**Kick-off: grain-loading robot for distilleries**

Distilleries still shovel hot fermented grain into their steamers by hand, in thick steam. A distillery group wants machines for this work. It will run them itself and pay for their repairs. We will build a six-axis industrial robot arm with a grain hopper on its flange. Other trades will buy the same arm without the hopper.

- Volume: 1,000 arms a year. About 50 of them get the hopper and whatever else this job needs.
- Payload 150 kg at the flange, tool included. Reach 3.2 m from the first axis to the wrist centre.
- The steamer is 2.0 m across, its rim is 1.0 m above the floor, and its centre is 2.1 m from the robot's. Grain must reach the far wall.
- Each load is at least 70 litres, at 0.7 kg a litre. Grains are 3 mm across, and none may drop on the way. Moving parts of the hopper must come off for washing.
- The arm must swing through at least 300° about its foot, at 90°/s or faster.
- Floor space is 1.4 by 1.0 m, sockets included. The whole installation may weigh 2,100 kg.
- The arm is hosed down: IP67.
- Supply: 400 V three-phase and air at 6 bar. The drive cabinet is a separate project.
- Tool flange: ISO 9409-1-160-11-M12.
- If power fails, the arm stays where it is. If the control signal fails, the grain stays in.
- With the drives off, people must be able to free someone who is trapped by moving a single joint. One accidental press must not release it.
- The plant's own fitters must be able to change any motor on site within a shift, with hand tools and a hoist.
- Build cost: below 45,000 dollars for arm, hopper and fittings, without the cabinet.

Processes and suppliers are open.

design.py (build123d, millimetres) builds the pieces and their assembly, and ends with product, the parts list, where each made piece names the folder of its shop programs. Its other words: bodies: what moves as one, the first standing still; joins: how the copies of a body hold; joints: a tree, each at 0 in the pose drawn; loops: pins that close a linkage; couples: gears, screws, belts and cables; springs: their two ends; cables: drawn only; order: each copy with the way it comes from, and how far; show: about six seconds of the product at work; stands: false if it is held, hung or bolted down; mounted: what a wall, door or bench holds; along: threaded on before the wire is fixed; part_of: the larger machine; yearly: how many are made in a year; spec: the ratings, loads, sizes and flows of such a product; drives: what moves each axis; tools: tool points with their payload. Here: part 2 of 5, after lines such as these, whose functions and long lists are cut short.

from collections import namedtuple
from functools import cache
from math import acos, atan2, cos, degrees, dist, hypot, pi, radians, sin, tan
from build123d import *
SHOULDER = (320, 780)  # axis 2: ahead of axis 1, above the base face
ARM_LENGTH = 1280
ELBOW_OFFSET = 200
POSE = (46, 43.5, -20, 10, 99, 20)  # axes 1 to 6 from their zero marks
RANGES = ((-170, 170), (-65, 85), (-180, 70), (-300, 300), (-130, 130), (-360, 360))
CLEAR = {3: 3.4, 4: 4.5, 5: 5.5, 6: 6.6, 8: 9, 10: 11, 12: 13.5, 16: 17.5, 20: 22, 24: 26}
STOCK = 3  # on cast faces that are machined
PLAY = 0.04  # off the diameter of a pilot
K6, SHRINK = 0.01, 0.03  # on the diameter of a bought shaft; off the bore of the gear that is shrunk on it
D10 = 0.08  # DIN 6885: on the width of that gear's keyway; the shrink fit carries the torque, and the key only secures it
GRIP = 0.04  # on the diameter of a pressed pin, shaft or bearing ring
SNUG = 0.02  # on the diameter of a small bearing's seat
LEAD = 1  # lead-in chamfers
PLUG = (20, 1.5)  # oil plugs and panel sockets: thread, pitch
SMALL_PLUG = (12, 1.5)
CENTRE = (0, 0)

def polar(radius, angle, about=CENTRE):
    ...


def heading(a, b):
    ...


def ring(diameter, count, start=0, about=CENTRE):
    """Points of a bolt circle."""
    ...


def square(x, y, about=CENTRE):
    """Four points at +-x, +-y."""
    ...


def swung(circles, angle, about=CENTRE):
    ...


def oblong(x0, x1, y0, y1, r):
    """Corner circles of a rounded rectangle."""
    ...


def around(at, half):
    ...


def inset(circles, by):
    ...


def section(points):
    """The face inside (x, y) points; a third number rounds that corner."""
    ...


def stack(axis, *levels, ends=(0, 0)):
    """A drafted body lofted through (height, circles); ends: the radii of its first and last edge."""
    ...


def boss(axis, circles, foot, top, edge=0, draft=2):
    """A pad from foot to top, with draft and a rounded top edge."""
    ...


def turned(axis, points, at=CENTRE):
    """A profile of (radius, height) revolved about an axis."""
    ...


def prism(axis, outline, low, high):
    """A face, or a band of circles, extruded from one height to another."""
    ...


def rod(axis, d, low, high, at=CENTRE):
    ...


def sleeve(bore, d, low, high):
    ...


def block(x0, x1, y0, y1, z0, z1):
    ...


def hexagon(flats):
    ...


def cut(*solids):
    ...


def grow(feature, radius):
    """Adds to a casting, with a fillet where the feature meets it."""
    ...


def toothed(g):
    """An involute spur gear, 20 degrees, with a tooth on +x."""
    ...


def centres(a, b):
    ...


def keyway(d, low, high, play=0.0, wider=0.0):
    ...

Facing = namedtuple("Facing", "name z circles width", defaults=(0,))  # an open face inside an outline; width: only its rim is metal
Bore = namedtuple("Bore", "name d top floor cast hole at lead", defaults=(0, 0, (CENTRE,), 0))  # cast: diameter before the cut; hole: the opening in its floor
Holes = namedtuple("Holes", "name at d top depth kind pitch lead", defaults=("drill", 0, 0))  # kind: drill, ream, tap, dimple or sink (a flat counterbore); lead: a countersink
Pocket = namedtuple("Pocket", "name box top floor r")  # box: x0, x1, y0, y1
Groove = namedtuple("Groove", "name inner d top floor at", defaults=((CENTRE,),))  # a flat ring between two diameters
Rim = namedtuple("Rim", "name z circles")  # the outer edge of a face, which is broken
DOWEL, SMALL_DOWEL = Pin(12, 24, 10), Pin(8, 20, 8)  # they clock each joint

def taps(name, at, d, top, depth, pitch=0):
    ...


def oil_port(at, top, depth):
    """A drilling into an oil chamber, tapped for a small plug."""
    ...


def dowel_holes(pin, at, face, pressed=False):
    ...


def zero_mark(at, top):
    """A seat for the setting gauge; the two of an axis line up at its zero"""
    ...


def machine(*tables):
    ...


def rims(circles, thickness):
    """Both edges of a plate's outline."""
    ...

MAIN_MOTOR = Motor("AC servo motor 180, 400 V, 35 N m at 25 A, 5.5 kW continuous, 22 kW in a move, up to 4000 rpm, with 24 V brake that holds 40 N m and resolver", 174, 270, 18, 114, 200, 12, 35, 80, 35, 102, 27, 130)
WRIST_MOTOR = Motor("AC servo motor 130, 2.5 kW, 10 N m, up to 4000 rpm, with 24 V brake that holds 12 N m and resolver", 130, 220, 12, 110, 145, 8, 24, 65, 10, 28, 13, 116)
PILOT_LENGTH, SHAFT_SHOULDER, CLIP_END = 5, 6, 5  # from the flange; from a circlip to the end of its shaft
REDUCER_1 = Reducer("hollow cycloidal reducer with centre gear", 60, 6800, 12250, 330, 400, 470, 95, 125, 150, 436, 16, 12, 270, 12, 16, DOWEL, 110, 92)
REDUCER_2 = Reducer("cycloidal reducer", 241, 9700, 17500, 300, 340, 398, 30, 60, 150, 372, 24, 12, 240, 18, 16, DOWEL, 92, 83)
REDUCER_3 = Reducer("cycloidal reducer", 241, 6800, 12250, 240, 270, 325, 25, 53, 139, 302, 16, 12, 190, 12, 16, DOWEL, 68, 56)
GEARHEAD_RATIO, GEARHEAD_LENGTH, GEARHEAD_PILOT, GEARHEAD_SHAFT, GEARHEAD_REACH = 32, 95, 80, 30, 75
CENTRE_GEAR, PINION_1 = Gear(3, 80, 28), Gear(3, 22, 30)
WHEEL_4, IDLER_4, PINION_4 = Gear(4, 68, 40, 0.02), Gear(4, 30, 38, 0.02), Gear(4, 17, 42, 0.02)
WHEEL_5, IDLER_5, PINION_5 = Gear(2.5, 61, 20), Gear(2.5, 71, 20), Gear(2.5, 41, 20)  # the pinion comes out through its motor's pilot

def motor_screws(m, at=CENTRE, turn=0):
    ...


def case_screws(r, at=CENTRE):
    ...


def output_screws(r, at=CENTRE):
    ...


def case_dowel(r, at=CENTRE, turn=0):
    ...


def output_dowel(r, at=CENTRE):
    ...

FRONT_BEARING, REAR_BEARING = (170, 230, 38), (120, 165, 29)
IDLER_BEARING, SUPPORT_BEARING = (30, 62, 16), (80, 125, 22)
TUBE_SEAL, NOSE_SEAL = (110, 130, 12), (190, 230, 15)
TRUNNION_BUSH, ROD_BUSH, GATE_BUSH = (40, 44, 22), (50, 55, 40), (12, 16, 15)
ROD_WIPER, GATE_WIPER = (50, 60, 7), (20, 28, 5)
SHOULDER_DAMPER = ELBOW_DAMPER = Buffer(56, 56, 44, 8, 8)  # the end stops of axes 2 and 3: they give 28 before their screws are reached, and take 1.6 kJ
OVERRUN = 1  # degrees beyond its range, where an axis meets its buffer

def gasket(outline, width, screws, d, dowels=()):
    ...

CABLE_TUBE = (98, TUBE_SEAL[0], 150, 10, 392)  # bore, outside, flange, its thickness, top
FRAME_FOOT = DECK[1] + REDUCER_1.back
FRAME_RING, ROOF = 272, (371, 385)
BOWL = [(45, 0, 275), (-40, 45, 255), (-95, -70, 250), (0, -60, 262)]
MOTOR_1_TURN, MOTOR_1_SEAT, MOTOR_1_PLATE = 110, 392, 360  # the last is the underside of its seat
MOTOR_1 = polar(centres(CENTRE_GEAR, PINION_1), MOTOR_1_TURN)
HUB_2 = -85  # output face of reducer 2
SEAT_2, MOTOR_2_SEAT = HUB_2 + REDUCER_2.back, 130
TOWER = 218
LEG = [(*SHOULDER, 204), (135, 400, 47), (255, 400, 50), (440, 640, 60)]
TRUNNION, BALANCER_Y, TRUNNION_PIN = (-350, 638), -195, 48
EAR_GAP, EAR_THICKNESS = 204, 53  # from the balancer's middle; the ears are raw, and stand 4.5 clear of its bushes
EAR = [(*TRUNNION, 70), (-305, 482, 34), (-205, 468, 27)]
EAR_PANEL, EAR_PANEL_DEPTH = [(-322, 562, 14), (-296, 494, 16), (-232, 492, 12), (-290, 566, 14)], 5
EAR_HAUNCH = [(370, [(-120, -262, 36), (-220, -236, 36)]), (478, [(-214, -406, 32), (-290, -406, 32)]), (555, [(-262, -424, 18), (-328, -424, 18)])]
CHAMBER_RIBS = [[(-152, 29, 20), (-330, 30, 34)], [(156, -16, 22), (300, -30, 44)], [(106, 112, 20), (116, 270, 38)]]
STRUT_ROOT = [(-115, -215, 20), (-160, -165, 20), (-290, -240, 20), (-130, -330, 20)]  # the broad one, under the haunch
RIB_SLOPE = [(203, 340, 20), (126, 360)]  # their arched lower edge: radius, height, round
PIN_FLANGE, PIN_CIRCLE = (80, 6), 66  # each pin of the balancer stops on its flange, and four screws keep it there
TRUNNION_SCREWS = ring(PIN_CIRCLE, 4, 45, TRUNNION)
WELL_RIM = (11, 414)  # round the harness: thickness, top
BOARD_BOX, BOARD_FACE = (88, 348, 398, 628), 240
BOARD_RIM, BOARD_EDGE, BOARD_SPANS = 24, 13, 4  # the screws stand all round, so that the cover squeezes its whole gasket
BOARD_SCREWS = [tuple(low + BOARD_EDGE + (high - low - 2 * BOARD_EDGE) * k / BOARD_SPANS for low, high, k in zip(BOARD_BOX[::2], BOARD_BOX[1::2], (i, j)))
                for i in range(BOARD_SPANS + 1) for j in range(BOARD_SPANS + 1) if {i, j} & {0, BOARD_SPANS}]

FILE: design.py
# The stop pin bears the drive's peak torque with 570 MPa; a blow at full speed bends it, and it is then renewed.
STOP_PIN, STOP_PIN_AT, STOP_PIN_BOSS = 40, (300, 0), 36  # diameter, place, radius of its boss
STOP_PIN_TIP, STOP_PIN_MOUTH, STOP_PIN_SEAT, STOP_PIN_SCREW, DIMPLE = 222, 330, 70, 45, 3  # seat and screw: from the mouth
BATTERY = (255, 455)
BATTERY_SCREWS = [(BATTERY[0] + s * 40, BATTERY[1]) for s in (-1, 1)]
CABLE_HOLES, CABLE_HOLE = [(150, 470), (150, 535)], 44
FRAME_VENTS = [(200, 425), (205, 490), (205, 545), (300, 500), (300, 540)]  # blanked
TOWER_LUG, CHEEK_TOP = (250, 330, 985, 1032), 620
STOP_2_Y = -94  # the buffers of axis 2 look rearward, and the lower arm's lug meets them 1 degree beyond its range
DAMPERS_2 = [((STOP_2_Y, z), face + SHOULDER_DAMPER.height) for z, face in ((1008, 232), (540, 339))]  # place, seat
# A corbel under the lower buffer's seat backs its notch in the front cheek
SEAT_CORBEL = [(420, [(296, -50, 12), (246, -165, 12), (272, -125, 12)]), (511, [(410, -45, 22), (354, -122, 22), (410, -104, 22)])]
SEAL_1, CHAMBER_2_ROOF = ROOF[1] - 2, 98  # the mouth of the cable tube's seal
FILLER_2, DRAIN_2 = (SHOULDER[0], SHOULDER[1] + 116), ((364, 589), 96)  # above motor 2; at the foot of the chamber, with its seat
LEVEL_1 = ((-40, 346), 302)  # the level plug of axis 1, at the top of its gears: place, seat
FRAME_CLAMP = ((63, -220), 437)


def ear_faces(side):
    return BALANCER_Y + side * EAR_GAP, BALANCER_Y + side * (EAR_GAP + EAR_THICKNESS)


def trunnion_seat(side):
    return ear_faces(side)[1] - side * PIN_FLANGE[1]


def tower():
    return turned("Y", [(0, SEAT_2 - STOCK), (TOWER - 2, SEAT_2 - STOCK), (TOWER, 62, 25), (165, 112, 20), (135, MOTOR_2_SEAT + STOCK), (0, MOTOR_2_SEAT + STOCK)], SHOULDER)


@cache
def frame_body():
    with BuildPart() as part:
        add(turned("Z", [(0, FRAME_FOOT - STOCK), (FRAME_RING, FRAME_FOOT - STOCK), (FRAME_RING + 1, 330), (0, 330)]))
        add(stack("Z", (312, [(x / 12, y / 12, 260) for x, y, _ in BOWL]), (372, BOWL), (ROOF[1], inset(BOWL, 0.5)), ends=(0, 8)))
        add(tower())
        grow(stack("Y", (SEAT_2 + 3, LEG), (70, inset(LEG, 2)), ends=(6, 14)), 12)
        add(stack("Z", (352, [(268, 10, 30), (165, -205, 24)]), (CHEEK_TOP, [(490, 5, 30), (478, -66, 28)]), ends=(0, 4)))  # front cheek
        (_, level), seat = DAMPERS_2[1]
        cut(block(seat - 66, seat + 1, STOP_2_Y - 60, STOP_2_Y + 31, level - 29, level + 40))
        add(prism("X", oblong(STOP_2_Y - 30, STOP_2_Y + 34, level - 32, level + 29, 6), seat, seat + 50))
        add(stack("Z", *SEAT_CORBEL))
        add(boss("Z", [(*FRAME_CLAMP[0], 20)], ROOF[0] + 5, FRAME_CLAMP[1], 3))
        add([boss("Y", [(*DRAIN_2[0], 20)], 56, DRAIN_2[1], 2), boss("Y", [(*LEVEL_1[0], 16)], 255, LEVEL_1[1], 2)])
        add(boss("Y", oblong(*BOARD_BOX, 22), 20, BOARD_FACE + STOCK, 0, 0.5))
        add(boss("Y", oblong(BOARD_BOX[0] + 8, 250, 374, 410, 8), 30, BOARD_FACE - 12, 0, 0.5))
        grow(boss("Z", oblong(*TOWER_LUG[:2], -20, 46, 10), 960, TOWER_LUG[3] - 1, 4), 8)
        add([prism("Y", oblong(*TOWER_LUG, 5), STOP_2_Y + 32, 14), prism("Y", oblong(DAMPERS_2[0][1], *TOWER_LUG[1:], 5), STOP_2_Y - 28, STOP_2_Y + 32)])
        grow(boss("Z", swung(oblong(*around(CENTRE, MAIN_MOTOR.side / 2 + 2), 22), MOTOR_1_TURN, MOTOR_1), 375, MOTOR_1_SEAT + STOCK), 5)
        add(stack("Z", (STOP_PIN_MOUTH - STOCK, [(*STOP_PIN_AT, STOP_PIN_BOSS - 1)]), (414, [(*STOP_PIN_AT, STOP_PIN_BOSS + 1)]), (452, [(STOP_PIN_AT[0] + 12, 0, 18)])))
        for side, roots in ((-1, [(310, [(-20, -228, 30), (-170, -150, 30)]), (400, [(-90, -335, 33), (-250, -320, 33)])]), (1, [(335, [(-170, 28, 28), (-240, 28, 28)])])):
            inner, outer = ear_faces(side)
            add(stack("Y", (inner, EAR), (outer, inset(EAR, 2)), ends=(6, 12)))
            grow(stack("Z", *roots, (478, [(-208, (inner + outer) / 2, 24), (-308, (inner + outer) / 2, 24)])), 5)
            cut(boss("Y", inset(EAR_PANEL, -2), outer + side * 3, outer - side * EAR_PANEL_DEPTH, 2, 25))
        add(stack("Z", *EAR_HAUNCH))
        rim = boss("Z", inset(BOWL, 1), 373, WELL_RIM[1], 4) - prism("Z", inset(BOWL, WELL_RIM[0] + 1), 373, WELL_RIM[1])
        add(rim & prism("Z", section([(0, 0), (-130, -400), (400, -400)]), 373, WELL_RIM[1]))
    return part.part


@cache
def frame_cores():
    with BuildPart() as gears:
        add(stack("Z", (318, [(x / 12, y / 12, 240) for x, y, _ in BOWL]), (ROOF[0], inset(BOWL, 32))))
        under_ribs = turned("Z", [(0, 300), (RIB_SLOPE[0][0], 300), *RIB_SLOPE, (0, RIB_SLOPE[1][1])])
        for rib in CHAMBER_RIBS:
            cut(prism("Z", rib, 300, 400) - under_ribs)
            fillet(edges(Select.NEW), 5)
        cut(prism("Z", STRUT_ROOT, 300, 400) - under_ribs)
        cut(rod("Z", 232, MOTOR_1_PLATE, 400, MOTOR_1), rod("Z", 160, 364, 400), rod("Z", 2 * STOP_PIN_BOSS + 4, 300, 400, STOP_PIN_AT))
        add(rod("Z", REDUCER_1.pilot - 2 * STOCK, 270, 330))
        add([rod("Z", MAIN_MOTOR.pilot - 2 * STOCK, 340, 410, MOTOR_1), rod("Z", CABLE_TUBE[1] + 4, 340, 410)])
    with BuildPart() as boards:
        add(prism("Y", inset(LEG, 17), SEAT_2 + 19, 50))
        add(prism("Y", inset(oblong(*BOARD_BOX, BOARD_RIM + 12), BOARD_RIM), 30, BOARD_FACE + 20))
        add(prism("Y", inset(oblong(*BOARD_BOX, 22), 11), 72, BOARD_FACE - 19))
        cut(tower(), block(0, 600, -50, 50, 300, 400), rod("Z", 2 * STOP_PIN_BOSS - 4, 300, STOP_PIN_MOUTH + STOP_PIN_SEAT + 24, STOP_PIN_AT))
    r, pilot = REDUCER_2.pilot / 2 - STOCK, MAIN_MOTOR.pilot / 2 - STOCK
    shoulder = turned("Y", [(0, -50), (r, -50), (r, 10), (TOWER - 16, 18, 8), (TOWER - 16, 56, 15), (152, CHAMBER_2_ROOF, 10), (pilot, CHAMBER_2_ROOF), (pilot, 150), (0, 150)], SHOULDER)
    return [gears.part, boards.part, shoulder]


ACCESSORY_HOLES = [polar(c[2] - 19, a, c) for c, angles in zip(BOWL[1:], ((88, 106, 124, 142), (184, 198), (276, 290))) for a in angles]
LASHING_HOLES = [(-310, 570), (-290, 500), (-245, 505)]
FRAME_TOOLING = {
    "+Z": [Holes("accessory holes", ACCESSORY_HOLES, 9, ROOF[1], 58)],
    "-Y": [Holes("lashing holes", LASHING_HOLES, 9, ear_faces(-1)[1], 74), Holes("core vents", FRAME_VENTS, 6.75, SEAT_2, 25), Holes("trunnion pilot", [TRUNNION], TRUNNION_PIN - 4, ear_faces(-1)[1], 60)],
    "+Y": [Holes("lashing holes", LASHING_HOLES, 9, ear_faces(1)[1], 60)],
}
FRAME_SIDES = {
    "-Z": [Facing("reducer 1 face", FRAME_FOOT, [(0, 0, FRAME_RING + 1)], 78), Bore("reducer 1 pilot", REDUCER_1.pilot, FRAME_FOOT, 320, REDUCER_1.pilot - 2 * STOCK, REDUCER_1.pilot, lead=LEAD),
           Holes("stop pin seat", [STOP_PIN_AT], STOP_PIN + 3, STOP_PIN_MOUTH - STOCK, STOCK, "sink"),
           taps("reducer 1 screws", case_screws(REDUCER_1), 12, FRAME_FOOT, 24), Rim("edge of the foot", FRAME_FOOT, [(*CENTRE, FRAME_RING)])],
    "+Z": [Bore("motor 1 seat", 234, MOTOR_1_SEAT + STOCK, MOTOR_1_SEAT, 0, MAIN_MOTOR.pilot - 2 * STOCK, [MOTOR_1]),
           Bore("motor 1 pilot", MAIN_MOTOR.pilot, MOTOR_1_SEAT, 359, MAIN_MOTOR.pilot - 2 * STOCK, MAIN_MOTOR.pilot, [MOTOR_1], LEAD),
           Bore("seal mouth", TUBE_SEAL[1] + 8, MOTOR_1_SEAT + STOCK, SEAL_1, CABLE_TUBE[1] + 4, CABLE_TUBE[1] + 4),
           Bore("seal seat", TUBE_SEAL[1], SEAL_1, SEAL_1 - TUBE_SEAL[2], CABLE_TUBE[1] + 4, CABLE_TUBE[1] + 4, lead=LEAD),
           taps("motor 1 screws", motor_screws(MAIN_MOTOR, MOTOR_1, MOTOR_1_TURN), 12, MOTOR_1_SEAT, 22)],
    "-Y": [Bore("reducer 2 face", REDUCER_2.flange + 6, SEAT_2 - STOCK, SEAT_2, 0, REDUCER_2.pilot - 2 * STOCK, [SHOULDER]),
           Bore("reducer 2 pilot", REDUCER_2.pilot, SEAT_2, SEAT_2 + 20, REDUCER_2.pilot - 2 * STOCK, REDUCER_2.pilot, [SHOULDER], LEAD),
           Bore("motor 2 pilot", MAIN_MOTOR.pilot, CHAMBER_2_ROOF, MOTOR_2_SEAT + STOCK + 1, MAIN_MOTOR.pilot - 2 * STOCK, MAIN_MOTOR.pilot, [SHOULDER]),
           taps("reducer 2 screws", case_screws(REDUCER_2, SHOULDER), 12, SEAT_2, 24)],
    "+Y": [Facing("board cover face", BOARD_FACE, oblong(*BOARD_BOX, 22), 30), Bore("motor 2 seat", 290, MOTOR_2_SEAT + STOCK, MOTOR_2_SEAT, 0, MAIN_MOTOR.pilot - 2 * STOCK, [SHOULDER]),
           taps("motor 2 screws", motor_screws(MAIN_MOTOR, SHOULDER), 12, MOTOR_2_SEAT, 21), taps("board cover screws", BOARD_SCREWS, 6, BOARD_FACE, 12),
           Bore("trunnion seat", PIN_FLANGE[0] + 1, ear_faces(1)[1], trunnion_seat(1), at=[TRUNNION]), *oil_port([FILLER_2], MOTOR_2_SEAT, MOTOR_2_SEAT - CHAMBER_2_ROOF + 2),
           Rim("edge of the board box", BOARD_FACE, inset(oblong(*BOARD_BOX, 22), 1.9))],
}
FRAME_EAR = {"-Y": [Bore("trunnion seat", PIN_FLANGE[0] + 1, ear_faces(-1)[1], trunnion_seat(-1), 0, TRUNNION_PIN - 4, [TRUNNION])]}  # it stands too high for the set-up of reducer 2
FILLER_1 = (120, -150)  # the oil of axis 1 is filled here
FRAME_JIG = {
    "-Z": [Holes("stop pin bore", [STOP_PIN_AT], STOP_PIN, STOP_PIN_MOUTH, STOP_PIN_SEAT + 1, "ream"), dowel_holes(DOWEL, case_dowel(REDUCER_1), FRAME_FOOT, True)],
    "-Y": [Holes("trunnion bores", [TRUNNION], TRUNNION_PIN, ear_faces(-1)[1], 2 * (EAR_GAP + EAR_THICKNESS) + 2, "ream"), Holes("cable holes", CABLE_HOLES, CABLE_HOLE, SEAT_2, 25),
           taps("core vents", FRAME_VENTS, 8, SEAT_2 + 3, 19), dowel_holes(DOWEL, case_dowel(REDUCER_2, SHOULDER), SEAT_2, True), zero_mark((0, FRAME_FOOT + 12), -FRAME_RING - 1),
           taps("trunnion screws", TRUNNION_SCREWS, 6, trunnion_seat(-1), 17)],
    "+Y": [taps("battery screws", BATTERY_SCREWS, 5, SEAT_2 + 19, 10), taps("trunnion screws", TRUNNION_SCREWS, 6, trunnion_seat(1), 17),
           *oil_port([DRAIN_2[0]], DRAIN_2[1], 50), *oil_port([LEVEL_1[0]], LEVEL_1[1], 52)],
    "+X": [taps("stop pin screw", [(0, STOP_PIN_MOUTH + STOP_PIN_SCREW)], 10, STOP_PIN_AT[0] + STOP_PIN_BOSS + 1, 23), zero_mark((SEAT_2 + 10, SHOULDER[1]), SHOULDER[0] + TOWER - 1)],
    "-X": [taps("buffer screw", [at], 8, seat, 16) for at, seat in DAMPERS_2],
    "+Z": [taps("harness clamp", [FRAME_CLAMP[0]], 8, FRAME_CLAMP[1], 14), taps("oil filler", [FILLER_1], PLUG[0], ROOF[1], 18, PLUG[1])],
}


def make_frame():
    with BuildPart() as part:
        add(frame_body())
        cut(*frame_cores())
        machine(FRAME_TOOLING, FRAME_SIDES, FRAME_EAR, FRAME_JIG)
    return part.part


def stop_pin_profile():
    r, tip = (STOP_PIN - PLAY) / 2, STOP_PIN_TIP - STOP_PIN_MOUTH
    return [(0, tip), (r - 3, tip), (r, tip + 3), (r, STOP_PIN_SEAT - LEAD), (r - LEAD, STOP_PIN_SEAT), (0, STOP_PIN_SEAT)]


STOP_PIN_JIG = {"+X": [Holes("dimple for the set screw", [(0, STOP_PIN_SCREW)], 10.2, STOP_PIN / 2, DIMPLE, "dimple")]}


def make_stop_pin():
    with BuildPart() as part:
        add(turned("Z", stop_pin_profile()))
        machine(STOP_PIN_JIG)
    return part.part


def hub_radius(bore):
    return round(bore) / 2 + (14 if bore > 100 else 7)


def gear_profile(g, bore, hub=0, step=0):
    """A gear's blank. hub: a collar of that height on its upper side; step: a shoulder for a bearing at its lower side."""
    r, a, top = g.module * (g.teeth / 2 + 1), bore / 2, g.width + hub
    collar = [(hub_radius(bore), g.width), (hub_radius(bore), top)] if hub else []
    return [(a - 3 if step else a + LEAD, 0), (r, 0), (r, g.width), *collar, (a + LEAD, top), (a, top - LEAD), *([(a, step), (a - 3, step)] if step else [(a, LEAD)])]


def pinion_hub(g, m):
    """A motor's pinion reaches from the shaft's shoulder to its circlip."""
    return m.reach - CLIP_END - SHAFT_SHOULDER - g.width


GEARS = {  # gear, bore, collar, shoulder; the pinions and wheel 5 are shrunk on warm, so that no bearing takes the force
    "Pinion 1": (PINION_1, MAIN_MOTOR.shaft - SHRINK, pinion_hub(PINION_1, MAIN_MOTOR), 0), "Pinion 4": (PINION_4, GEARHEAD_SHAFT - SHRINK, 0, 0),
    "Idler 4": (IDLER_4, IDLER_BEARING[1] - GRIP, 0, 4), "Wheel 4": (WHEEL_4, REAR_BEARING[0], 6, 0),
    "Pinion 5": (PINION_5, WRIST_MOTOR.shaft - SHRINK, pinion_hub(PINION_5, WRIST_MOTOR), 0), "Idler 5": (IDLER_5, IDLER_BEARING[1] - GRIP, 0, 2), "Wheel 5": (WHEEL_5, WRIST_MOTOR.shaft - SHRINK, 0, 0),
}


def key_turns(name):
    return (0, 180) if name == "Wheel 4" else (0,)


def key_room(name):
    """The two keys of wheel 4 carry torque, and fit closely."""
    return 0 if name == "Wheel 4" else D10


def gear(name):
    g, bore, hub, step = GEARS[name]
    with BuildPart() as part:
        add(toothed(g))
        add(rod("Z", 2 * hub_radius(bore) + 2, 0, g.width + hub) if hub else [])
        add(turned("Z", [(r + 1 if r > hub_radius(bore) else r, z) for r, z in gear_profile(g, bore, hub, step)]), mode=Mode.INTERSECT)
        if not step:
            cut(*(keyway(round(bore), 0, g.width + hub, wider=key_room(name)).rotate(Axis.Z, turn) for turn in key_turns(name)))
    return part.part


def make_pinion_1():
    return gear("Pinion 1")


# ---------------------------------------------------------------- boards and their cover
COVER_THICKNESS, STANDOFF = 3, 12
BOARD_THICKNESS = 1.6
MEASURING_BOARD = ((218, 480), 170, 100)  # middle, length, width
BRAKE_BOARD = ((218, 570), 170, 50)
RESOLVER_HEADERS = [(x, y) for y in (36, -36) for x in (-55, -25, 5)]
BUS_HEADER, BATTERY_HEADER, BRAKE_HEADER = (50, 36), (50, -36), (0, -16)
BUTTONS, BRAKE_LAMP = [(22 * k, 9) for k in range(-3, 4)], (51, -19)  # on the brake board: one for each brake, and the enabling button
BUTTON_HOLE, LIGHT_PIPE = 9, (3, 12.7)


def board_holes(board, at=None):
    middle, length, width = board
    return [p for x in (length / 2 - 5, 27) for p in square(x, width / 2 - 5, at or middle)]


def bare_board(board):
    with BuildPart() as part:
        add(prism("Z", oblong(-board[1] / 2, board[1] / 2, -board[2] / 2, board[2] / 2, 2), 0, BOARD_THICKNESS))
        cut(*(rod("Z", 3.2, 0, BOARD_THICKNESS, p) for p in board_holes(board, CENTRE)))
    return part.part


def make_measuring_board():
    return bare_board(MEASURING_BOARD)


def make_brake_board():
    return bare_board(BRAKE_BOARD)


*BUTTON_PLACES, LAMP_PLACE = [(BRAKE_BOARD[0][0] + x, BRAKE_BOARD[0][1] - z) for x, z in (*BUTTONS, BRAKE_LAMP)]


BOARD_COVER_JIG = {"+Z": [Holes("light pipe", [LAMP_PLACE], LIGHT_PIPE[0], COVER_THICKNESS, COVER_THICKNESS + 2, "ream")]}


def board_cover_blank():
    with BuildPart() as part:
        add(prism("Z", inset(oblong(*BOARD_BOX, 22), 3), 0, COVER_THICKNESS))
        cut(*(rod("Z", CLEAR[6], 0, COVER_THICKNESS, p) for p in BOARD_SCREWS))
        cut(*(rod("Z", CLEAR[3], 0, COVER_THICKNESS, p) for p in board_holes(MEASURING_BOARD) + board_holes(BRAKE_BOARD)))
        cut(*(rod("Z", BUTTON_HOLE, 0, COVER_THICKNESS, p) for p in BUTTON_PLACES))
    return part.part


def make_board_cover():
    with BuildPart() as part:
        add(board_cover_blank())
        machine(BOARD_COVER_JIG)
    return part.part


def make_board_gasket():
    return gasket(inset(oblong(*BOARD_BOX, 22), 3), 17, BOARD_SCREWS, 6)


def make_light_pipe():
    d, length = LIGHT_PIPE
    with BuildPart() as part:
        add(rod("Z", d, -length, 0))
        add([rod("Z", d + 0.1, -z - 0.6, -z) for z in (0.5, 1.7)])  # crush rings
        add(rod("Z", d + 1.5, 0, 0.8))
    return part.part


@cache
def make_standoff():
    with BuildPart() as part:
        add(prism("Z", hexagon(5.5), 0, STANDOFF))
        cut(rod("Z", 3, 0, STANDOFF))
    return part.part


@cache
def make_brake_button():
    with BuildPart() as part:
        add(block(-6, 6, -6, 6, 0, 4))
        add(rod("Z", 11.5, 4, STANDOFF))  # its soft boot seals against the cover
        add(rod("Z", BUTTON_HOLE - 0.8, STANDOFF, STANDOFF + COVER_THICKNESS))  # flush, so that it is not pressed by chance
    return part.part


SIGNAL_WAYS = ring(22, 6, 60)  # of the resolver cables, round the bus cable
MAIN_CABLE, WRIST_CABLE, RESOLVER_CABLE, BUS_CABLE, BRAKE_CABLE, EARTH_LEAD = 14, 10, 6, 7, 11, 4


def make_grommet(ways, squeeze):
    """It closes on each cable. ways: (place, diameter)"""
    r, lip = CABLE_HOLE / 2 + squeeze, CABLE_HOLE / 2 + 3.5
    with BuildPart() as part:
        add(turned("Z", [(0, -14), (r, -14), (r, 0), (lip, 0), (lip - 1, 4), (0, 4)]))
        cut(*(rod("Z", d, -14, 4, at) for at, d in ways))
    return part.part


def make_battery():
    with BuildPart() as part:
        add(prism("Z", oblong(-48, 48, -10, 10, 3), 0, 3))
        add(prism("Z", oblong(-31, 31, -26, 26, 4), 0, 20))
        cut(*(rod("Z", CLEAR[5], 0, 3, (s * 40, 0)) for s in (-1, 1)))
    return part.part


# ---------------------------------------------------------------- balancer: x runs along its rod from the trunnions
BALANCER_PIN, PIN_DIAMETER = (-216, -50), 40  # on the lower arm
CAN = (174, 186, 193, -160, 352, 400)  # radii: bore, outside, rim; x: rear face, shoulder, nose
GUIDE, GUIDE_FLANGE, GUIDE_END, GUIDE_FOOT = 70, (84, 5), 150, 345  # the tube that carries the rod's two bushes: outside, flange, x of its inner end and of its seat's
CAN_SCREWS = ring(367, 12, 15)
CAN_COVER, CAN_HOLE, PISTON, SPRING_SEAT = 12, 40, (340, 25), 5
ROD = (ROD_BUSH[0] - 0.12, 541, 52)  # diameter as ground, under 0.02 of chrome; length; from its end to the eye
# Wire, outside, coils, free length, seat; nested, wound left and right by turns
# Together they pull with 13 kN when the arm is upright and 39 kN at full lean, and leave motor 2 at most 6700 N m of weight and payload.
# With the forward buffer fully crushed, at 93.3 degrees, the piston is still 10 from the guide and each spring 5 or more from solid.
SPRINGS = {"Outer spring": (27, 338, 4.5, 590, 343), "Second spring": (23, 272, 6, 605, 358), "Third spring": (20, 214, 8, 600, 368), "Inner spring": (16, 164, 11.25, 605, 376)}
TRUNNION_FACE, BUSH_FLANGE = 197, 2.5
CAN_LUG = (115, 16, 215)  # lifting lug: x, half thickness, top


def pin_place(lean):
    return polar(hypot(*BALANCER_PIN), heading(CENTRE, BALANCER_PIN) - lean, SHOULDER)


REACH = dist(TRUNNION, pin_place(POSE[1]))
PISTON_FACE = REACH - ROD[2] - ROD[1]  # the floor of its seats
PISTON_BACK = PISTON_FACE + SPRING_SEAT - PISTON[1]


@cache
def can_body():
    (bore, r, rim, rear, shoulder, nose), (lug, half, top) = CAN, CAN_LUG
    steps = [(r, shoulder, 12), (166, shoulder + 4, 3), (162, shoulder + 16, 6), (130, shoulder + 21, 3), (126, shoulder + 30, 4), (92, shoulder + 35, 2), (88, shoulder + 41, 3), (50, shoulder + 47, 1), (47, nose + STOCK)]
    with BuildPart() as part:
        add(turned("X", [(0, rear - STOCK), (rim, rear - STOCK), (rim, rear + 28, 4), (r, rear + 36, 6), *steps, (0, nose + STOCK)]).rotate(Axis.X, -90))
        grow([boss("Y", [(0, 0, 46)], side * 150, side * (TRUNNION_FACE + STOCK), 2) for side in (-1, 1)], 8)
        add(stack("Y", *((side * half, oblong(lug - 18 + abs(side), lug + 18 - abs(side), 160, top - abs(side), 10)) for side in (-1, 0, 1))))
    return part.part


@cache
def can_core():
    bore, _, _, rear, _, nose = CAN
    springs = list(SPRINGS.values())
    steps = [p for wider, (_, outside, _, _, seat) in zip(springs, springs[1:]) for p in ((outside / 2 + 4, wider[4]), (outside / 2 + 3, seat))]  # each centres a spring
    return turned("X", [(0, rear - 64), (bore, rear - 60), (bore, springs[0][4], 4), *steps, (50, springs[-1][4], 4), (48, GUIDE_FOOT), (GUIDE / 2 - STOCK, GUIDE_FOOT), (GUIDE / 2 - STOCK, nose + 50), (0, nose + 51)])


CAN_VENTS, CAN_VENT_TOP = ring(300, 4, 45), 369  # blanked: the rod changes the pressure in the shut can by only 1%
CAN_TOOLING = {"+X": [Holes("core vents", CAN_VENTS, 6.75, CAN[5], 58)]}
CAN_SIDES = {"-X": [Facing("cover face", CAN[3], [(0, 0, CAN[2] + 1)], 22), taps("cover screws", CAN_SCREWS, 8, CAN[3], 17)],
             "+X": [Bore("nose", 96, CAN[5] + STOCK + 2, CAN[5], 0, GUIDE - 2 * STOCK), Bore("guide seat", GUIDE, CAN[5], GUIDE_FOOT - 1, GUIDE - 2 * STOCK, GUIDE, lead=LEAD)],
             **{way: [Facing("trunnion face", side * TRUNNION_FACE, [(0, 0, 48)]), Bore("trunnion bore", TRUNNION_BUSH[1], side * TRUNNION_FACE, side * (CAN[0] - 4), 0, TRUNNION_BUSH[1], lead=LEAD)]
                for way, side in (("-Y", -1), ("+Y", 1))}}
CAN_JIG = {"+Z": [taps("lifting eye", [(CAN_LUG[0], 0)], 12, CAN_LUG[2], 20)], "+X": [taps("core vents", CAN_VENTS, 8, CAN_VENT_TOP + 2, 16)]}


def make_balancer_housing():
    with BuildPart() as part:
        add(can_body())
        cut(can_core())
        cut(rod("X", 2 * CAN[2] + 4, CAN[3] - 10, CAN[3]))
        machine(CAN_TOOLING, CAN_SIDES, CAN_JIG)
    return part.part


CAN_COVER_JIG = {"+Z": [Holes("screws", CAN_SCREWS, CLEAR[8], CAN_COVER, CAN_COVER + 1)]}
CAN_COVER_RADIUS = CAN[2] + 1
CAN_COVER_RIMS = rims([(*CENTRE, CAN_COVER_RADIUS)], CAN_COVER)
PISTON_JIG = {"+Z": [Holes("rod screw", [CENTRE], CLEAR[20], PISTON[1], PISTON[1] + 1), Holes("vents", ring(104, 6), 9, PISTON[1], PISTON[1] + 1)]}
PISTON_SIDES = {"+Z": [*(Groove(f"seat of the {name.lower()}", outside - 2 * wire - 2, outside + (8 if outside + 2 >= PISTON[0] else 2), PISTON[1], PISTON[1] - SPRING_SEAT) for name, (wire, outside, *_) in SPRINGS.items()),
                       Bore("seat of the rod", ROD_BUSH[0], PISTON[1], PISTON[1] - SPRING_SEAT, 0, CLEAR[20], lead=0.5)]}


def balancer_cover_blank():
    return sleeve(CAN_HOLE, 2 * CAN_COVER_RADIUS, 0, CAN_COVER)  # its hole takes the unloading tool


def make_balancer_cover():
    with BuildPart() as part:
        add(balancer_cover_blank())
        machine(CAN_COVER_JIG, CAN_COVER_RIMS)
    return part.part


def make_balancer_cap():
    """Hollow, for the head of the piston's screw."""
    r = CAN_HOLE / 2
    with BuildPart() as part:
        add(turned("Z", [(0, 1), (r - 3, 1), (r - 3, -10), (r - 0.5, -10), (r + 0.9, -8), (r + 0.9, 0), (r + 5, 0), (r + 4, 4), (0, 4)]))
    return part.part


def piston_blank():
    return rod("Z", PISTON[0], 0, PISTON[1])


def make_piston():
    with BuildPart() as part:
        add(piston_blank())
        machine(PISTON_JIG, PISTON_SIDES)
    return part.part


ROD_JIG = {"+Z": [taps("rod end", [CENTRE], 24, ROD[1], 52)], "-Z": [taps("piston screw", [CENTRE], 20, 0, 45)]}

def guide_profile():
    """z = 0 lies under the flange. It is pressed in over the length of its seat, and has a bush's seat at each end, the outer one behind the wiper's."""
    (flange, thick), end, seat = GUIDE_FLANGE, GUIDE_END - CAN[5], GUIDE_FOOT - CAN[5]
    bore, bush, r, tight = ROD_BUSH[0] / 2 + 1, ROD_BUSH[1] / 2, GUIDE / 2 - 0.5, (GUIDE + 2 * GRIP) / 2
    wiper, mouth = ROD_WIPER[1] / 2, thick - ROD_WIPER[2]
    return [(bush + LEAD, end), (r - LEAD, end), (r, end + LEAD), (r, seat - 2), (tight, seat), (tight, 0), (flange / 2, 0), (flange / 2, thick - 1.5), (flange / 2 - 1.5, thick),
            (wiper + 0.5, thick), (wiper, thick - 0.5), (wiper, mouth), (bush + LEAD, mouth), (bush, mouth - LEAD),
            (bush, mouth - ROD_BUSH[2]), (bore, mouth - ROD_BUSH[2]), (bore, end + ROD_BUSH[2]), (bush, end + ROD_BUSH[2]), (bush, end + LEAD)]


def make_rod_guide():
    with BuildPart() as part:
        add(turned("Z", guide_profile()))
    return part.part


def make_piston_rod():
    with BuildPart() as part:
        add(rod("Z", ROD[0], 0, ROD[1]))
        machine(ROD_JIG)
    return part.part


def spring(name):
    wire, outside, _, _, seat = SPRINGS[name]
    with BuildPart() as part:
        add(sleeve(outside - 2 * wire, outside, 0, seat - PISTON_FACE))
    return part.part


def make_outer_spring():
    return spring("Outer spring")


def make_second_spring():
    return spring("Second spring")


def make_third_spring():
    return spring("Third spring")


def make_inner_spring():
    return spring("Inner spring")


FORK_GAP, FORK, BALL_HALF = 32, (-305, -125), 27  # half the cored gap; outer faces of the lugs; half the width of the ball


def make_rod_end():
    with BuildPart() as part:
        add(rod("Y", 90, -18, 18))
        add(turned("X", [(0, -ROD[2] - 44), (12, -ROD[2] - 44), (12, -ROD[2]), (22, -ROD[2]), (17, -34), (0, -34)]))
        Sphere(31.05, mode=Mode.SUBTRACT)
    return part.part


def make_rod_end_ball():
    with BuildPart() as part:
        Sphere(31)
        add(rod("Z", 48, -BALL_HALF, BALL_HALF))
        add(rod("Z", 70, -BALL_HALF, BALL_HALF), mode=Mode.INTERSECT)
        cut(rod("Z", PIN_DIAMETER, -40, 40))
    return part.part


# With their flanges seated, the trunnion pins' shoulders leave the balancer's bushes this play on each side.
END_PLAY = 0.3
TRUNNION_HELD = EAR_GAP + EAR_THICKNESS - PIN_FLANGE[1] - TRUNNION_FACE - BUSH_FLANGE - END_PLAY
# A screw through the link pin draws a sleeve, which is pressed into the inner lug, against the ball, and the ball against the pin's shoulder.
# So the ball holds 450 N m by friction, where its sphere needs 120 to turn, and the fork is not bent shut
LINK_PIN, LINK_SEAT, LINK_SOCKET = 48, FORK[0] + 2, 20  # diameter in the lugs; y of the flange's seat; depth of the sleeve's bore
LINK_SLEEVE = FORK[1] - BALANCER_Y - BALL_HALF
PINS = {  # diameter and length where it is pressed in; length of its journal
    "Trunnion pin": (TRUNNION_PIN, TRUNNION_HELD, BUSH_FLANGE + TRUNNION_BUSH[2]), "Link pin": (LINK_PIN, BALANCER_Y - BALL_HALF - LINK_SEAT, 2 * BALL_HALF + LINK_SOCKET - 2)}


def pin_profile(name):
    """z = 0 lies under the flange."""
    (d, held, journal), (flange, thick) = PINS[name], PIN_FLANGE
    a, b, end = (PIN_DIAMETER - PLAY) / 2, (d + GRIP) / 2, -held - journal
    return [(0, end), (a - LEAD, end), (a, end + 2), (a, -held), (b - 0.5, -held), (b, 1 - held), (b, 0), (flange / 2, 0), (flange / 2, thick - 0.5), (flange / 2 - 0.5, thick), (0, thick)]


def pin_jig(name):
    top = PIN_FLANGE[1]
    through = [Holes("clamp screw", [CENTRE], CLEAR[16], top, top + sum(PINS[name][1:]) + 1)] if name == "Link pin" else []
    return {"+Z": [Holes("screws", ring(PIN_CIRCLE, 4, 45), CLEAR[6], top, top + 1), taps("jacking threads", ring(PIN_CIRCLE, 2), 8, top, top + 3), *through]}


def flanged_pin(name):
    with BuildPart() as part:
        add(turned("Z", pin_profile(name)))
        machine(pin_jig(name))
    return part.part


@cache
def make_trunnion_pin():
    return flanged_pin("Trunnion pin")


def make_link_pin():
    return flanged_pin("Link pin")


LINK_SLEEVE_JIG = {"+Z": [taps("clamp screw", [CENTRE], 16, -LINK_SOCKET, LINK_SLEEVE - LINK_SOCKET + 4)]}


def link_sleeve_profile():
    """z = 0 lies on the ball."""
    a, b, hole = PIN_DIAMETER / 2, (LINK_PIN + GRIP) / 2, 6.5
    return [(hole, -LINK_SLEEVE), (b - LEAD, -LINK_SLEEVE), (b, LEAD - LINK_SLEEVE), (b, -0.3), (b - 0.3, 0), (a + 0.3, 0), (a, -0.3), (a, -LINK_SOCKET), (hole, -LINK_SOCKET)]


def make_link_sleeve():
    with BuildPart() as part:
        add(turned("Z", link_sleeve_profile()))
        machine(LINK_SLEEVE_JIG)
    return part.part


# ---------------------------------------------------------------- lower arm: z runs from axis 2 to axis 3
ELBOW = (0, ARM_LENGTH)
ARM_OUTLINE = [(0, 0, 183), (-365, 260, 598), (*ELBOW, 152), (-500, 380, -400)]
ARM_FACE = [(15, 0, 150), (-330, 260, 505), (14, ARM_LENGTH, 126), (-390, 400, -400)]  # the flat on its outer side
ARM_Y = (-172, -215, -300, -388)  # inner face, parting, crease, outer face
ARM_WALL, RECESS, WEB = 11, 6, 28
HUB_3 = -175  # output face of reducer 3
MOUTHS = ((CENTRE, HUB_2, 146, 152), (ELBOW, HUB_3, 120, 126))  # place, hub, radius at the floor and at the lip
ARM_BOSSES = [(35, 270), (125, 245), (50, 550), (120, 760), (10, 1050), (90, 1050)]
FORK_LUG = [(*BALANCER_PIN, 54), (-130, -25, 62)]
ARM_DAMPER = ((-236, 705), 196)  # a knock pad: place on the front, seat
STOP_LUG_2 = (-220, -95, 22)
STOP_3 = (-178, 193, 22)  # the rib with the two buffers of axis 3: their y, their distance from the axis, its half width
STOP_TRACK = (160, 238, -209)  # the arm housing's stop lugs run in this hollow of the inner face: radii, floor
DAMPER_3 = (STOP_3[0], ARM_LENGTH - STOP_3[1])
ARM_CLAMPS = [(50, 320), (20, 880)]  # the harness is clamped inside the inner wall
ARM_PAD = oblong(35, 125, 355, 415, 6)
LINK_SCREWS = ring(PIN_CIRCLE, 4, 45, BALANCER_PIN)


def slants(wall):
    """The outer side falls away toward both hubs."""
    return [prism("X", section([(y + wall, z) for y, z in p]), -400, 400) for p in
            ([(-222, -228), (-416, 268), (-500, 268), (-500, -228)], [(-416, 1003), (-280, 1487), (-500, 1487), (-500, 1003)])]


def stop_track(wall):
    inside, outside, floor = STOP_TRACK
    return turned("Y", [(inside - wall, floor - wall, 4 + wall), (outside + wall, floor - wall, 4 + wall), (outside + wall + 2, -160), (inside - wall - 2, -160)], ELBOW)


@cache
def arm_body():
    inner, parting, crease, outer = ARM_Y
    with BuildPart() as part:
        add(stack("Y", (inner, inset(ARM_OUTLINE, 30)), (parting, ARM_OUTLINE), (crease, inset(ARM_OUTLINE, 8)), (outer, ARM_FACE), ends=(10, 14)))
        cut(*slants(0))
        grow(stack("Y", (HUB_2 + RECESS + STOCK, [(0, 0, 171)]), (parting + 1, [(0, 0, 181)])), 12)
        grow(boss("Y", [(*ELBOW, 136)], -200, HUB_3 + RECESS + STOCK), 5)
        add(stack("Y", (FORK[1], inset(FORK_LUG, 4)), (parting, FORK_LUG), (FORK[0], inset(FORK_LUG, 4)), ends=(6, 6)))
        add(boss("Y", inset([STOP_LUG_2], -2), BALANCER_Y, STOP_2_Y + 10, 3, 1.2))
        (y, z), half = DAMPER_3, STOP_3[2]
        cut(stop_track(0) - boss("Y", oblong(1 - half, half - 1, z - 70, z + 70, 4), parting, -150, 0, 1.2))
        add(boss("Y", oblong(-half - 0.7, half + 0.7, z - ELBOW_DAMPER.width / 2 - 2, z + ELBOW_DAMPER.width / 2 + 1, 4), parting + 2, y + ELBOW_DAMPER.length / 2, 2, 1.1))
        add(boss("Y", ARM_PAD, outer + 2, outer - 3, 1.5, 15))
        grow([boss("Y", [(*p, 19)], outer + 12, outer - 9, 3, 8) for p in ARM_BOSSES], 5)
    return part.part


@cache
def arm_cores():
    inner, parting, crease, outer = ARM_Y
    w = ARM_WALL
    with BuildPart() as beam:
        add(stack("Y", (inner - w, inset(ARM_OUTLINE, 30 + w / 2)), (parting - 4, inset(ARM_OUTLINE, w + 1)), (crease + 4, inset(ARM_OUTLINE, w + 8)), (outer + w, inset(ARM_FACE, w / 2)), ends=(6, 6)))
        cut(*slants(w + 1), prism("Y", [(0, 0, 172), (0, -100, 240)], -100, -500), prism("Y", [(*ELBOW, 142), (0, ARM_LENGTH + 120, 220)], -100, -500))
        cut(stop_track(w), rod("Y", 2 * STOP_TRACK[0] + 20, STOP_TRACK[2] - w, -160, ELBOW))
        for at, hub, floor, lip in MOUTHS:
            add(turned("Y", [(0, hub - WEB - STOCK), (floor, hub - WEB - STOCK, 8), (lip, outer - 4), (lip - 8, outer - 50), (0, outer - 50)], at))
        add([prism("Z", oblong(-15, 98, -335, -215, 40), 60, 260), prism("Z", oblong(-50, 80, -345, -225, 40), 1080, 1240)])  # windows for the harness
    slot = stack("Y", *((y, inset([(-250, -58, 92), (-340, -80, 70)], d)) for y, d in ((BALANCER_Y + FORK_GAP, 1), (parting, 0), (BALANCER_Y - FORK_GAP, 0.5))))
    return [beam.part, slot - rod("Y", 2 * 171, -100, -400)]


ARM_TOOLING = {"-Y": [Holes("accessory holes", ARM_BOSSES, 9, ARM_Y[3] - 9, 26)], "+Y": [Holes("accessory holes", ARM_BOSSES, 9, ARM_Y[0], 54)]}
ARM_SIDES = {
    "+Y": [Facing("hub 2 face", HUB_2 + RECESS, [(0, 0, 173)]), Bore("hub 2 pilot", REDUCER_2.output, HUB_2 + RECESS, HUB_2, lead=LEAD),
           Bore("hub 3 face", 278, HUB_3 + RECESS + STOCK, HUB_3 + RECESS, at=[ELBOW]), Bore("hub 3 pilot", REDUCER_3.output, HUB_3 + RECESS, HUB_3, at=[ELBOW], lead=LEAD),
           Holes("hub 2 screws", output_screws(REDUCER_2), CLEAR[16], HUB_2, WEB + 5), Holes("hub 3 screws", output_screws(REDUCER_3, ELBOW), CLEAR[16], HUB_3, WEB + 5)],
    "-Y": [Holes("hub 2 screw seats", output_screws(REDUCER_2), 28, HUB_2 - WEB - STOCK, STOCK, "sink"), Holes("hub 3 screw seats", output_screws(REDUCER_3, ELBOW), 28, HUB_3 - WEB - STOCK, STOCK, "sink"),
           Bore("link pin seat", PIN_FLANGE[0] + 1, FORK[0], LINK_SEAT, at=[BALANCER_PIN])],
}
ARM_JIG = {"-Y": [Holes("link pin bore", [BALANCER_PIN], LINK_PIN, FORK[0], FORK[1] - FORK[0] + 2, "ream"), taps("link pin screws", LINK_SCREWS, 6, LINK_SEAT, 17)],
           "+X": [taps("pad screw", [ARM_DAMPER[0]], 8, ARM_DAMPER[1] + 2, 20), taps("buffer screw", [DAMPER_3], 8, STOP_3[2] + 0.5, 16), zero_mark((HUB_2 - 4, 0), 172)],
           "+Y": [dowel_holes(DOWEL, output_dowel(REDUCER_2), HUB_2), dowel_holes(DOWEL, output_dowel(REDUCER_3, ELBOW), HUB_3), Holes("harness clamps", ARM_CLAMPS, CLEAR[8], ARM_Y[0], 16)],
           "+Z": [zero_mark((0, ARM_Y[1] - 10), ARM_LENGTH + 151.5)], "-X": [taps("buffer screw", [DAMPER_3], 8, -STOP_3[2] - 0.5, 16)]}


def make_lower_arm():
    with BuildPart() as part:
        add(arm_body())
        cut(*arm_cores())
        machine(ARM_TOOLING, ARM_SIDES, ARM_JIG)
    return part.part


# ---------------------------------------------------------------- arm housing: axis 3 is its y, axis 4 lies above its x
AXIS_4 = (0, ELBOW_OFFSET)
SEAT_3, MOTOR_3_SEAT = HUB_3 + REDUCER_3.back, 90
BARREL, NOSE = 140, (130, 238)  # radius; radius and end of the nose
FRONT_SEAT, REAR_SEAT = 180, -171  # where the bearings' outer rings stop
CASE_FACE, CASE_FLOOR, CASE_BACK = -250, -198, -178
IDLER_4_AT = polar(centres(WHEEL_4, IDLER_4), -33, AXIS_4)
PINION_4_AT = polar(centres(IDLER_4, PINION_4), 49, IDLER_4_AT)
GEAR_CASE, CASE_RIM = [(*AXIS_4, 166), (*IDLER_4_AT, 90), (*PINION_4_AT, 86)], 22
CASE_SCREWS = [*(polar(155, a, AXIS_4) for a in range(75, 256, 30)), *(polar(79, a, IDLER_4_AT) for a in (255, 310)), *(polar(75, a, PINION_4_AT) for a in (-20, 30, 68))]
CASE_DOWELS = [polar(155, 150, AXIS_4), polar(79, 282, IDLER_4_AT)]  # they centre the cover's seal and its seat for the idler's pin
GEARHEAD_SEAT, IDLER_4_SEAT = -172, -209
# The idler's pin lies in the housing and in the cover. Its journal is eccentric: 20 degrees each way move the idler 0.27 into or out of both meshes,
# and change the backlash of each by 0.10 to 0.16. It is drawn half way
ECCENTRIC, ECCENTRIC_TURN = 0.8, (heading(IDLER_4_AT, AXIS_4) + heading(IDLER_4_AT, PINION_4_AT)) / 2 - 90
PIN_4_AT = polar(-ECCENTRIC, ECCENTRIC_TURN, IDLER_4_AT)
PIN_4_FOOT, PIN_4_TIP = (28, 12), (30, 22)  # diameter, length
CASE_PLUGS = [(138, 262), (188, 52)]
SADDLE = [(0, 20, 100), (112, 130, 30), (-150, 130, 30)]  # between hub and barrel
HUB_WAIST = (142, -16)  # where the hub narrows toward its motor: radius, y
HOUSING_LUGS = [(205, 45), (-200, -35)]
LUG_HOLES = [(182, -14), HOUSING_LUGS[1]]
# Two lugs meet the whole faces of the lower arm's buffers; the weight of the loaded arm presses on them with 9 MPa
STOP_FACE, STOP_LUG_TOP, STOP_LUG_BACKS = STOP_3[2] + ELBOW_DAMPER.height, STOP_TRACK[2] + 4, (-72, -98)
STOP_LUG_3 = [(STOP_FACE + x, z - STOP_3[1], 6) for x, z in ((6, 21), (6, -20), (44, -1), (44, 50))]
STOP_LUGS = [swung(STOP_LUG_3, RANGES[2][1] + OVERRUN), swung([(-x, z, r) for x, z, r in STOP_LUG_3[::-1]], RANGES[2][0] - OVERRUN)]
DRAIN_4 = ((-149, 0), 48)  # the barrel empties here, with the forearm raised: place, seat
PLUG_SEAT_3, PLUG_3 = 156, -46  # the chamber of reducer 3 has a plug ahead and one below
CLAMP_BOSS = ((160, 0), ELBOW_OFFSET + NOSE[0] + 8)


@cache
def housing_body():
    with BuildPart() as part:
        add(turned("X", [(0, -190), (BARREL, -190), (BARREL, 122, 12), (NOSE[0], 138, 12), (NOSE[0] - 1, NOSE[1] + STOCK), (0, NOSE[1] + STOCK)], AXIS_4))
        grow(stack("X", (CASE_FACE - STOCK, GEAR_CASE), (CASE_BACK, inset(GEAR_CASE, 2)), ends=(0, 16)), 3)
        add(stack("Y", *((y, inset(SADDLE, d)) for y, d in ((-96, 12), (0, 0), (70, 12))), ends=(10, 10)))
        add(turned("Y", [(0, SEAT_3 - STOCK), (169, SEAT_3 - STOCK), (168, -84, 10), (146, -60, 20), (*HUB_WAIST, 25), (120, 30, 30), (118, MOTOR_3_SEAT + STOCK), (0, MOTOR_3_SEAT + STOCK)]))
        add(boss("X", oblong(*around(PINION_4_AT, WRIST_MOTOR.side / 2 + 1), 18), -190, GEARHEAD_SEAT + STOCK))
        grow([boss("Y", [(0.68 * x, z + 12, 32), (x, z, 21)], SEAT_3 + 38, SEAT_3 + 4, 4) for x, z in HOUSING_LUGS], 5)  # lashing lugs
        add([stack("Y", (-100, inset(lug, -2)), (STOP_LUG_TOP, inset(lug, 0.7)), ends=(0, 3)) for lug in STOP_LUGS])
        add(boss("Y", [(130, 25, 68), *inset(STOP_LUGS[0][1:3], -7)], SEAT_3 + 6, STOP_LUG_BACKS[0], 3))
        add(boss("Z", [(*DRAIN_4[0], 14)], 66, DRAIN_4[1], 2))
        add([boss("X", [(PLUG_3, 0, 16)], 138, PLUG_SEAT_3, 2), boss("Z", [(0, PLUG_3, 16)], -138, -PLUG_SEAT_3, 2), boss("X", [(*IDLER_4_AT, 15)], -185, GEARHEAD_SEAT - 1, 2)])
        grow(boss("Z", [(*CLAMP_BOSS[0], 24)], 300, CLAMP_BOSS[1], 3, 8), 5)
    return part.part


@cache
def housing_cores():
    with BuildPart() as tube:
        add(turned("X", [(0, -160), (BARREL - 12, -160, 10), (BARREL - 12, 112, 10), (108, 135), (0, 135)], AXIS_4))
        add(stack("Y", *((y, inset(SADDLE, d)) for y, d in ((-83, 22), (0, 13), (57, 22)))))
        cut(turned("Y", [(0, -200), (182, -200), (182, -86), (146, -70), (142, -18), (116, 20), (114, 200), (0, 200)]))
        cut(boss("Y", inset(STOP_LUGS[1], -4), -135, STOP_LUG_BACKS[1], 4))
        add(turned("X", [(0, -210), (REAR_BEARING[1] / 2 - STOCK, -210), (REAR_BEARING[1] / 2 - STOCK, REAR_SEAT - STOCK), (76, REAR_SEAT - STOCK), (76, -150), (65, -135), (65, 110), (108, 132),
                         (108, FRONT_SEAT + STOCK), (FRONT_BEARING[1] / 2 - STOCK, FRONT_SEAT + STOCK), (FRONT_BEARING[1] / 2 - STOCK, 260), (0, 260)], AXIS_4))
        add(stack("X", (CASE_FACE - 20, inset(GEAR_CASE, CASE_RIM - 1)), (CASE_FLOOR, inset(GEAR_CASE, CASE_RIM + 1)), ends=(0, 4)))
        cut(boss("X", [(*IDLER_4_AT, 24)], CASE_FLOOR + 1, IDLER_4_SEAT - STOCK))
        add(rod("X", GEARHEAD_PILOT - 2 * STOCK, -210, -150, PINION_4_AT))
    r, pilot = REDUCER_3.pilot / 2 - STOCK, MAIN_MOTOR.pilot / 2 - STOCK
    return [tube.part, turned("Y", [(0, -150), (r, -150), (r, -32, 6), (106, -28, 6), (100, MOTOR_3_SEAT - 26, 10), (pilot, MOTOR_3_SEAT - 26), (pilot, 150), (0, 150)])]


HOUSING_TOOLING = {"+X": [Holes("oil holes", CASE_PLUGS, SMALL_PLUG[0] - SMALL_PLUG[1], CASE_BACK, 22)], "-Y": [Holes("lug holes", LUG_HOLES, 9, SEAT_3 + 4, 50)]}
HOUSING_SIDES = {
    "-Y": [Bore("reducer 3 face", 340, -BARREL - 1, SEAT_3, 0, REDUCER_3.pilot - 2 * STOCK), Bore("reducer 3 pilot", REDUCER_3.pilot, SEAT_3, SEAT_3 + 20, REDUCER_3.pilot - 2 * STOCK, REDUCER_3.pilot, lead=LEAD),
           Bore("motor 3 pilot", MAIN_MOTOR.pilot, MOTOR_3_SEAT - 26, MOTOR_3_SEAT + STOCK + 1, MAIN_MOTOR.pilot - 2 * STOCK, MAIN_MOTOR.pilot),
           taps("reducer 3 screws", case_screws(REDUCER_3), 12, SEAT_3, 24)],
    "+Y": [Pocket("motor 3 seat", around(CENTRE, MAIN_MOTOR.side / 2 + 2), MOTOR_3_SEAT + STOCK + 1, MOTOR_3_SEAT, 20),
           taps("motor 3 screws", motor_screws(MAIN_MOTOR), 12, MOTOR_3_SEAT, 21)],
    "-X": [Facing("cover face", CASE_FACE, inset(GEAR_CASE, -1), 26), Bore("rear bearing seat", REAR_BEARING[1] - GRIP, CASE_FLOOR, REAR_SEAT, REAR_BEARING[1] - 2 * STOCK, 152, [AXIS_4], LEAD),
           Bore("idler seat", 52, IDLER_4_SEAT - STOCK, IDLER_4_SEAT, at=[IDLER_4_AT]), Bore("idler pin bore", PIN_4_FOOT[0], IDLER_4_SEAT, IDLER_4_SEAT + PIN_4_FOOT[1] + 1, at=[PIN_4_AT], lead=0.5),
           Bore("gearbox pilot", GEARHEAD_PILOT, CASE_FLOOR, GEARHEAD_SEAT + STOCK + 1, GEARHEAD_PILOT - 2 * STOCK, GEARHEAD_PILOT, [PINION_4_AT]),
           taps("cover screws", CASE_SCREWS, 8, CASE_FACE, 17), taps("idler screw", [PIN_4_AT], 10, IDLER_4_SEAT + PIN_4_FOOT[1] + 1, 17)],
    "+X": [Facing("nose", NOSE[1], [(*AXIS_4, NOSE[0] + 1)], 22), Bore("front bearing seat", FRONT_BEARING[1] - GRIP, NOSE[1], FRONT_SEAT, FRONT_BEARING[1] - 2 * STOCK, 216, [AXIS_4], LEAD),
           Pocket("gearbox seat", around(PINION_4_AT, WRIST_MOTOR.side / 2 + 2), GEARHEAD_SEAT + STOCK, GEARHEAD_SEAT, 10), taps("gearbox screws", motor_screws(WRIST_MOTOR, PINION_4_AT), 8, GEARHEAD_SEAT, 16)],
}
HOUSING_JIG = {"+X": [taps("oil plugs", CASE_PLUGS, SMALL_PLUG[0], CASE_BACK, 24, SMALL_PLUG[1]), taps("oil filler", [(PLUG_3, 0)], SMALL_PLUG[0], PLUG_SEAT_3, 29, SMALL_PLUG[1])],
               "-Z": [taps("oil drain", [(0, PLUG_3)], SMALL_PLUG[0], -PLUG_SEAT_3, 29, SMALL_PLUG[1]), *oil_port([DRAIN_4[0]], DRAIN_4[1], 30)], "-X": [dowel_holes(DOWEL, CASE_DOWELS, CASE_FACE, True)],
               "-Y": [dowel_holes(DOWEL, case_dowel(REDUCER_3, turn=180), SEAT_3, True), zero_mark((0, ELBOW_OFFSET), -BARREL)],
               "+Z": [taps("clamp screw", [CLAMP_BOSS[0]], 8, CLAMP_BOSS[1], 14), zero_mark((NOSE[1] - 8, 0), ELBOW_OFFSET + NOSE[0] - 0.5)]}


def make_arm_housing():
    with BuildPart() as part:
        add(housing_body())
        cut(*housing_cores())
        machine(HOUSING_TOOLING, HOUSING_SIDES, HOUSING_JIG)
    return part.part


COVER_BACK, COVER_SEAT = -312, -270
# A cap shuts the tube shaft's mouth, and its grommet holds the wrist's cables; from there they twist over 1460, by 205 degrees a metre at most
TUBE_CAP, CAP_SEAT, CAP_CIRCLE = (164, 8, 16), COVER_BACK + 1, 148  # diameter, height at the screws and at the grommet
PIN_BOSS, PIN_CORE = [(*PIN_4_AT, 26)], PIN_4_TIP[0] - 2 * STOCK
PIN_WEB = [(*PIN_4_AT, 11), (*polar(66, heading(IDLER_4_AT, CASE_DOWELS[1]), IDLER_4_AT), 11)]  # it ties the boss to the wall, by a dowel


@cache
def gear_cover_blank():
    with BuildPart() as part:
        add(stack("X", (CASE_FACE + STOCK, GEAR_CASE), (-288, inset(GEAR_CASE, 2)), (COVER_BACK, inset(GEAR_CASE, 22)), ends=(0, 10)))
        cut(stack("X", (CASE_FACE + STOCK, inset(GEAR_CASE, CASE_RIM)), (-282, inset(GEAR_CASE, CASE_RIM + 2)), (COVER_BACK + 10, inset(GEAR_CASE, 38)), ends=(0, 5))
            - boss("X", PIN_BOSS, COVER_BACK + 5, CASE_FACE + STOCK) - boss("X", PIN_WEB, COVER_BACK + 5, CASE_FACE - 6, 3))
        cut(boss("X", [(*PIN_4_AT, PIN_CORE / 2)], CASE_FACE + STOCK, COVER_BACK + 14, 5))
        grow(boss("X", [(*AXIS_4, 83)], COVER_BACK + 5, COVER_BACK + 20, 2, 5), 5)
        cut(stack("X", (COVER_BACK + 20, [(*AXIS_4, 58)]), (COVER_BACK, [(*AXIS_4, 57)])))
    return part.part


GEAR_COVER_JIG = {"+X": [dowel_holes(DOWEL, CASE_DOWELS, CASE_FACE)]}
GEAR_COVER_SIDES = {"+X": [Facing("joint face", CASE_FACE, inset(GEAR_CASE, -1), 26), Facing("pin boss", CASE_FACE, inset(PIN_BOSS, -1)),
                           Bore("idler pin bore", PIN_4_TIP[0], CASE_FACE, CASE_FACE - PIN_4_TIP[1] + 2, PIN_CORE - 2, PIN_CORE - 2, [PIN_4_AT], LEAD),
                           Holes("screws", CASE_SCREWS, CLEAR[8], CASE_FACE, CASE_FACE - COVER_SEAT + 2)],
                    "-X": [Bore("cap seat", TUBE_CAP[0] + 2, COVER_BACK, CAP_SEAT, 114, 114, [AXIS_4]), Bore("seal seat", TUBE_SEAL[1], CAP_SEAT, CAP_SEAT + TUBE_SEAL[2], 114, 114, [AXIS_4], LEAD),
                           Holes("screw seats", CASE_SCREWS, 15, COVER_BACK, COVER_SEAT - COVER_BACK, "sink"), taps("cap screws", ring(CAP_CIRCLE, 6, 0, AXIS_4), 5, CAP_SEAT, 13)]}


def make_gear_cover():
    with BuildPart() as part:
        add(gear_cover_blank())
        machine(GEAR_COVER_SIDES, GEAR_COVER_JIG)
    return part.part


def make_gear_gasket():
    return gasket(GEAR_CASE, CASE_RIM, CASE_SCREWS, 8, CASE_DOWELS)


TUBE_CAP_JIG = {"+Z": [Holes("screws", ring(CAP_CIRCLE, 6), CLEAR[5], TUBE_CAP[1], TUBE_CAP[1] + 1)]}


def tube_cap_profile():
    (d, thick, top), hole, recess = TUBE_CAP, CABLE_HOLE / 2, TUBE_SEAL[0] / 2 + 4
    return [(hole, 4), (recess, 4), (recess, 0), (d / 2, 0), (d / 2, thick - 1), (d / 2 - 1, thick), (recess + 7, thick), (recess - 1, top), (hole + LEAD, top), (hole, top - LEAD)]


def make_tube_cap():
    with BuildPart() as part:
        add(turned("Z", tube_cap_profile()))
        machine(TUBE_CAP_JIG)
    return part.part


def make_cap_gasket():
    return gasket([(*CENTRE, TUBE_CAP[0] / 2)], 17, ring(CAP_CIRCLE, 6), 5)


def make_pinion_4():
    return gear("Pinion 4")


def make_idler_4():
    return gear("Idler 4")


def make_wheel_4():
    return gear("Wheel 4")


JOURNAL_4, JOURNAL_5, JOURNAL_RADIUS = 2 * IDLER_BEARING[2], IDLER_BEARING[2], (IDLER_BEARING[0] - SNUG) / 2  # the idlers' pins
PIN_FOOT, PIN_HEAD, PIN_COLLAR = 8, 6, 19  # the collar clamps the bearings' inner rings
PIN_4_END = JOURNAL_4 + PIN_HEAD - 1 + PIN_4_TIP[1]
PIN_4_STOCK, PIN_4_RELIEF = 16.5, (14.5, 2, JOURNAL_4)  # radius before the journal is turned; for the grinding wheel: radius, width, shoulder
PIN_4_JIG = {"+Y": [Holes("hook spanner", [(0, PIN_4_END - 8)], 5, PIN_4_TIP[0] / 2, 8)]}
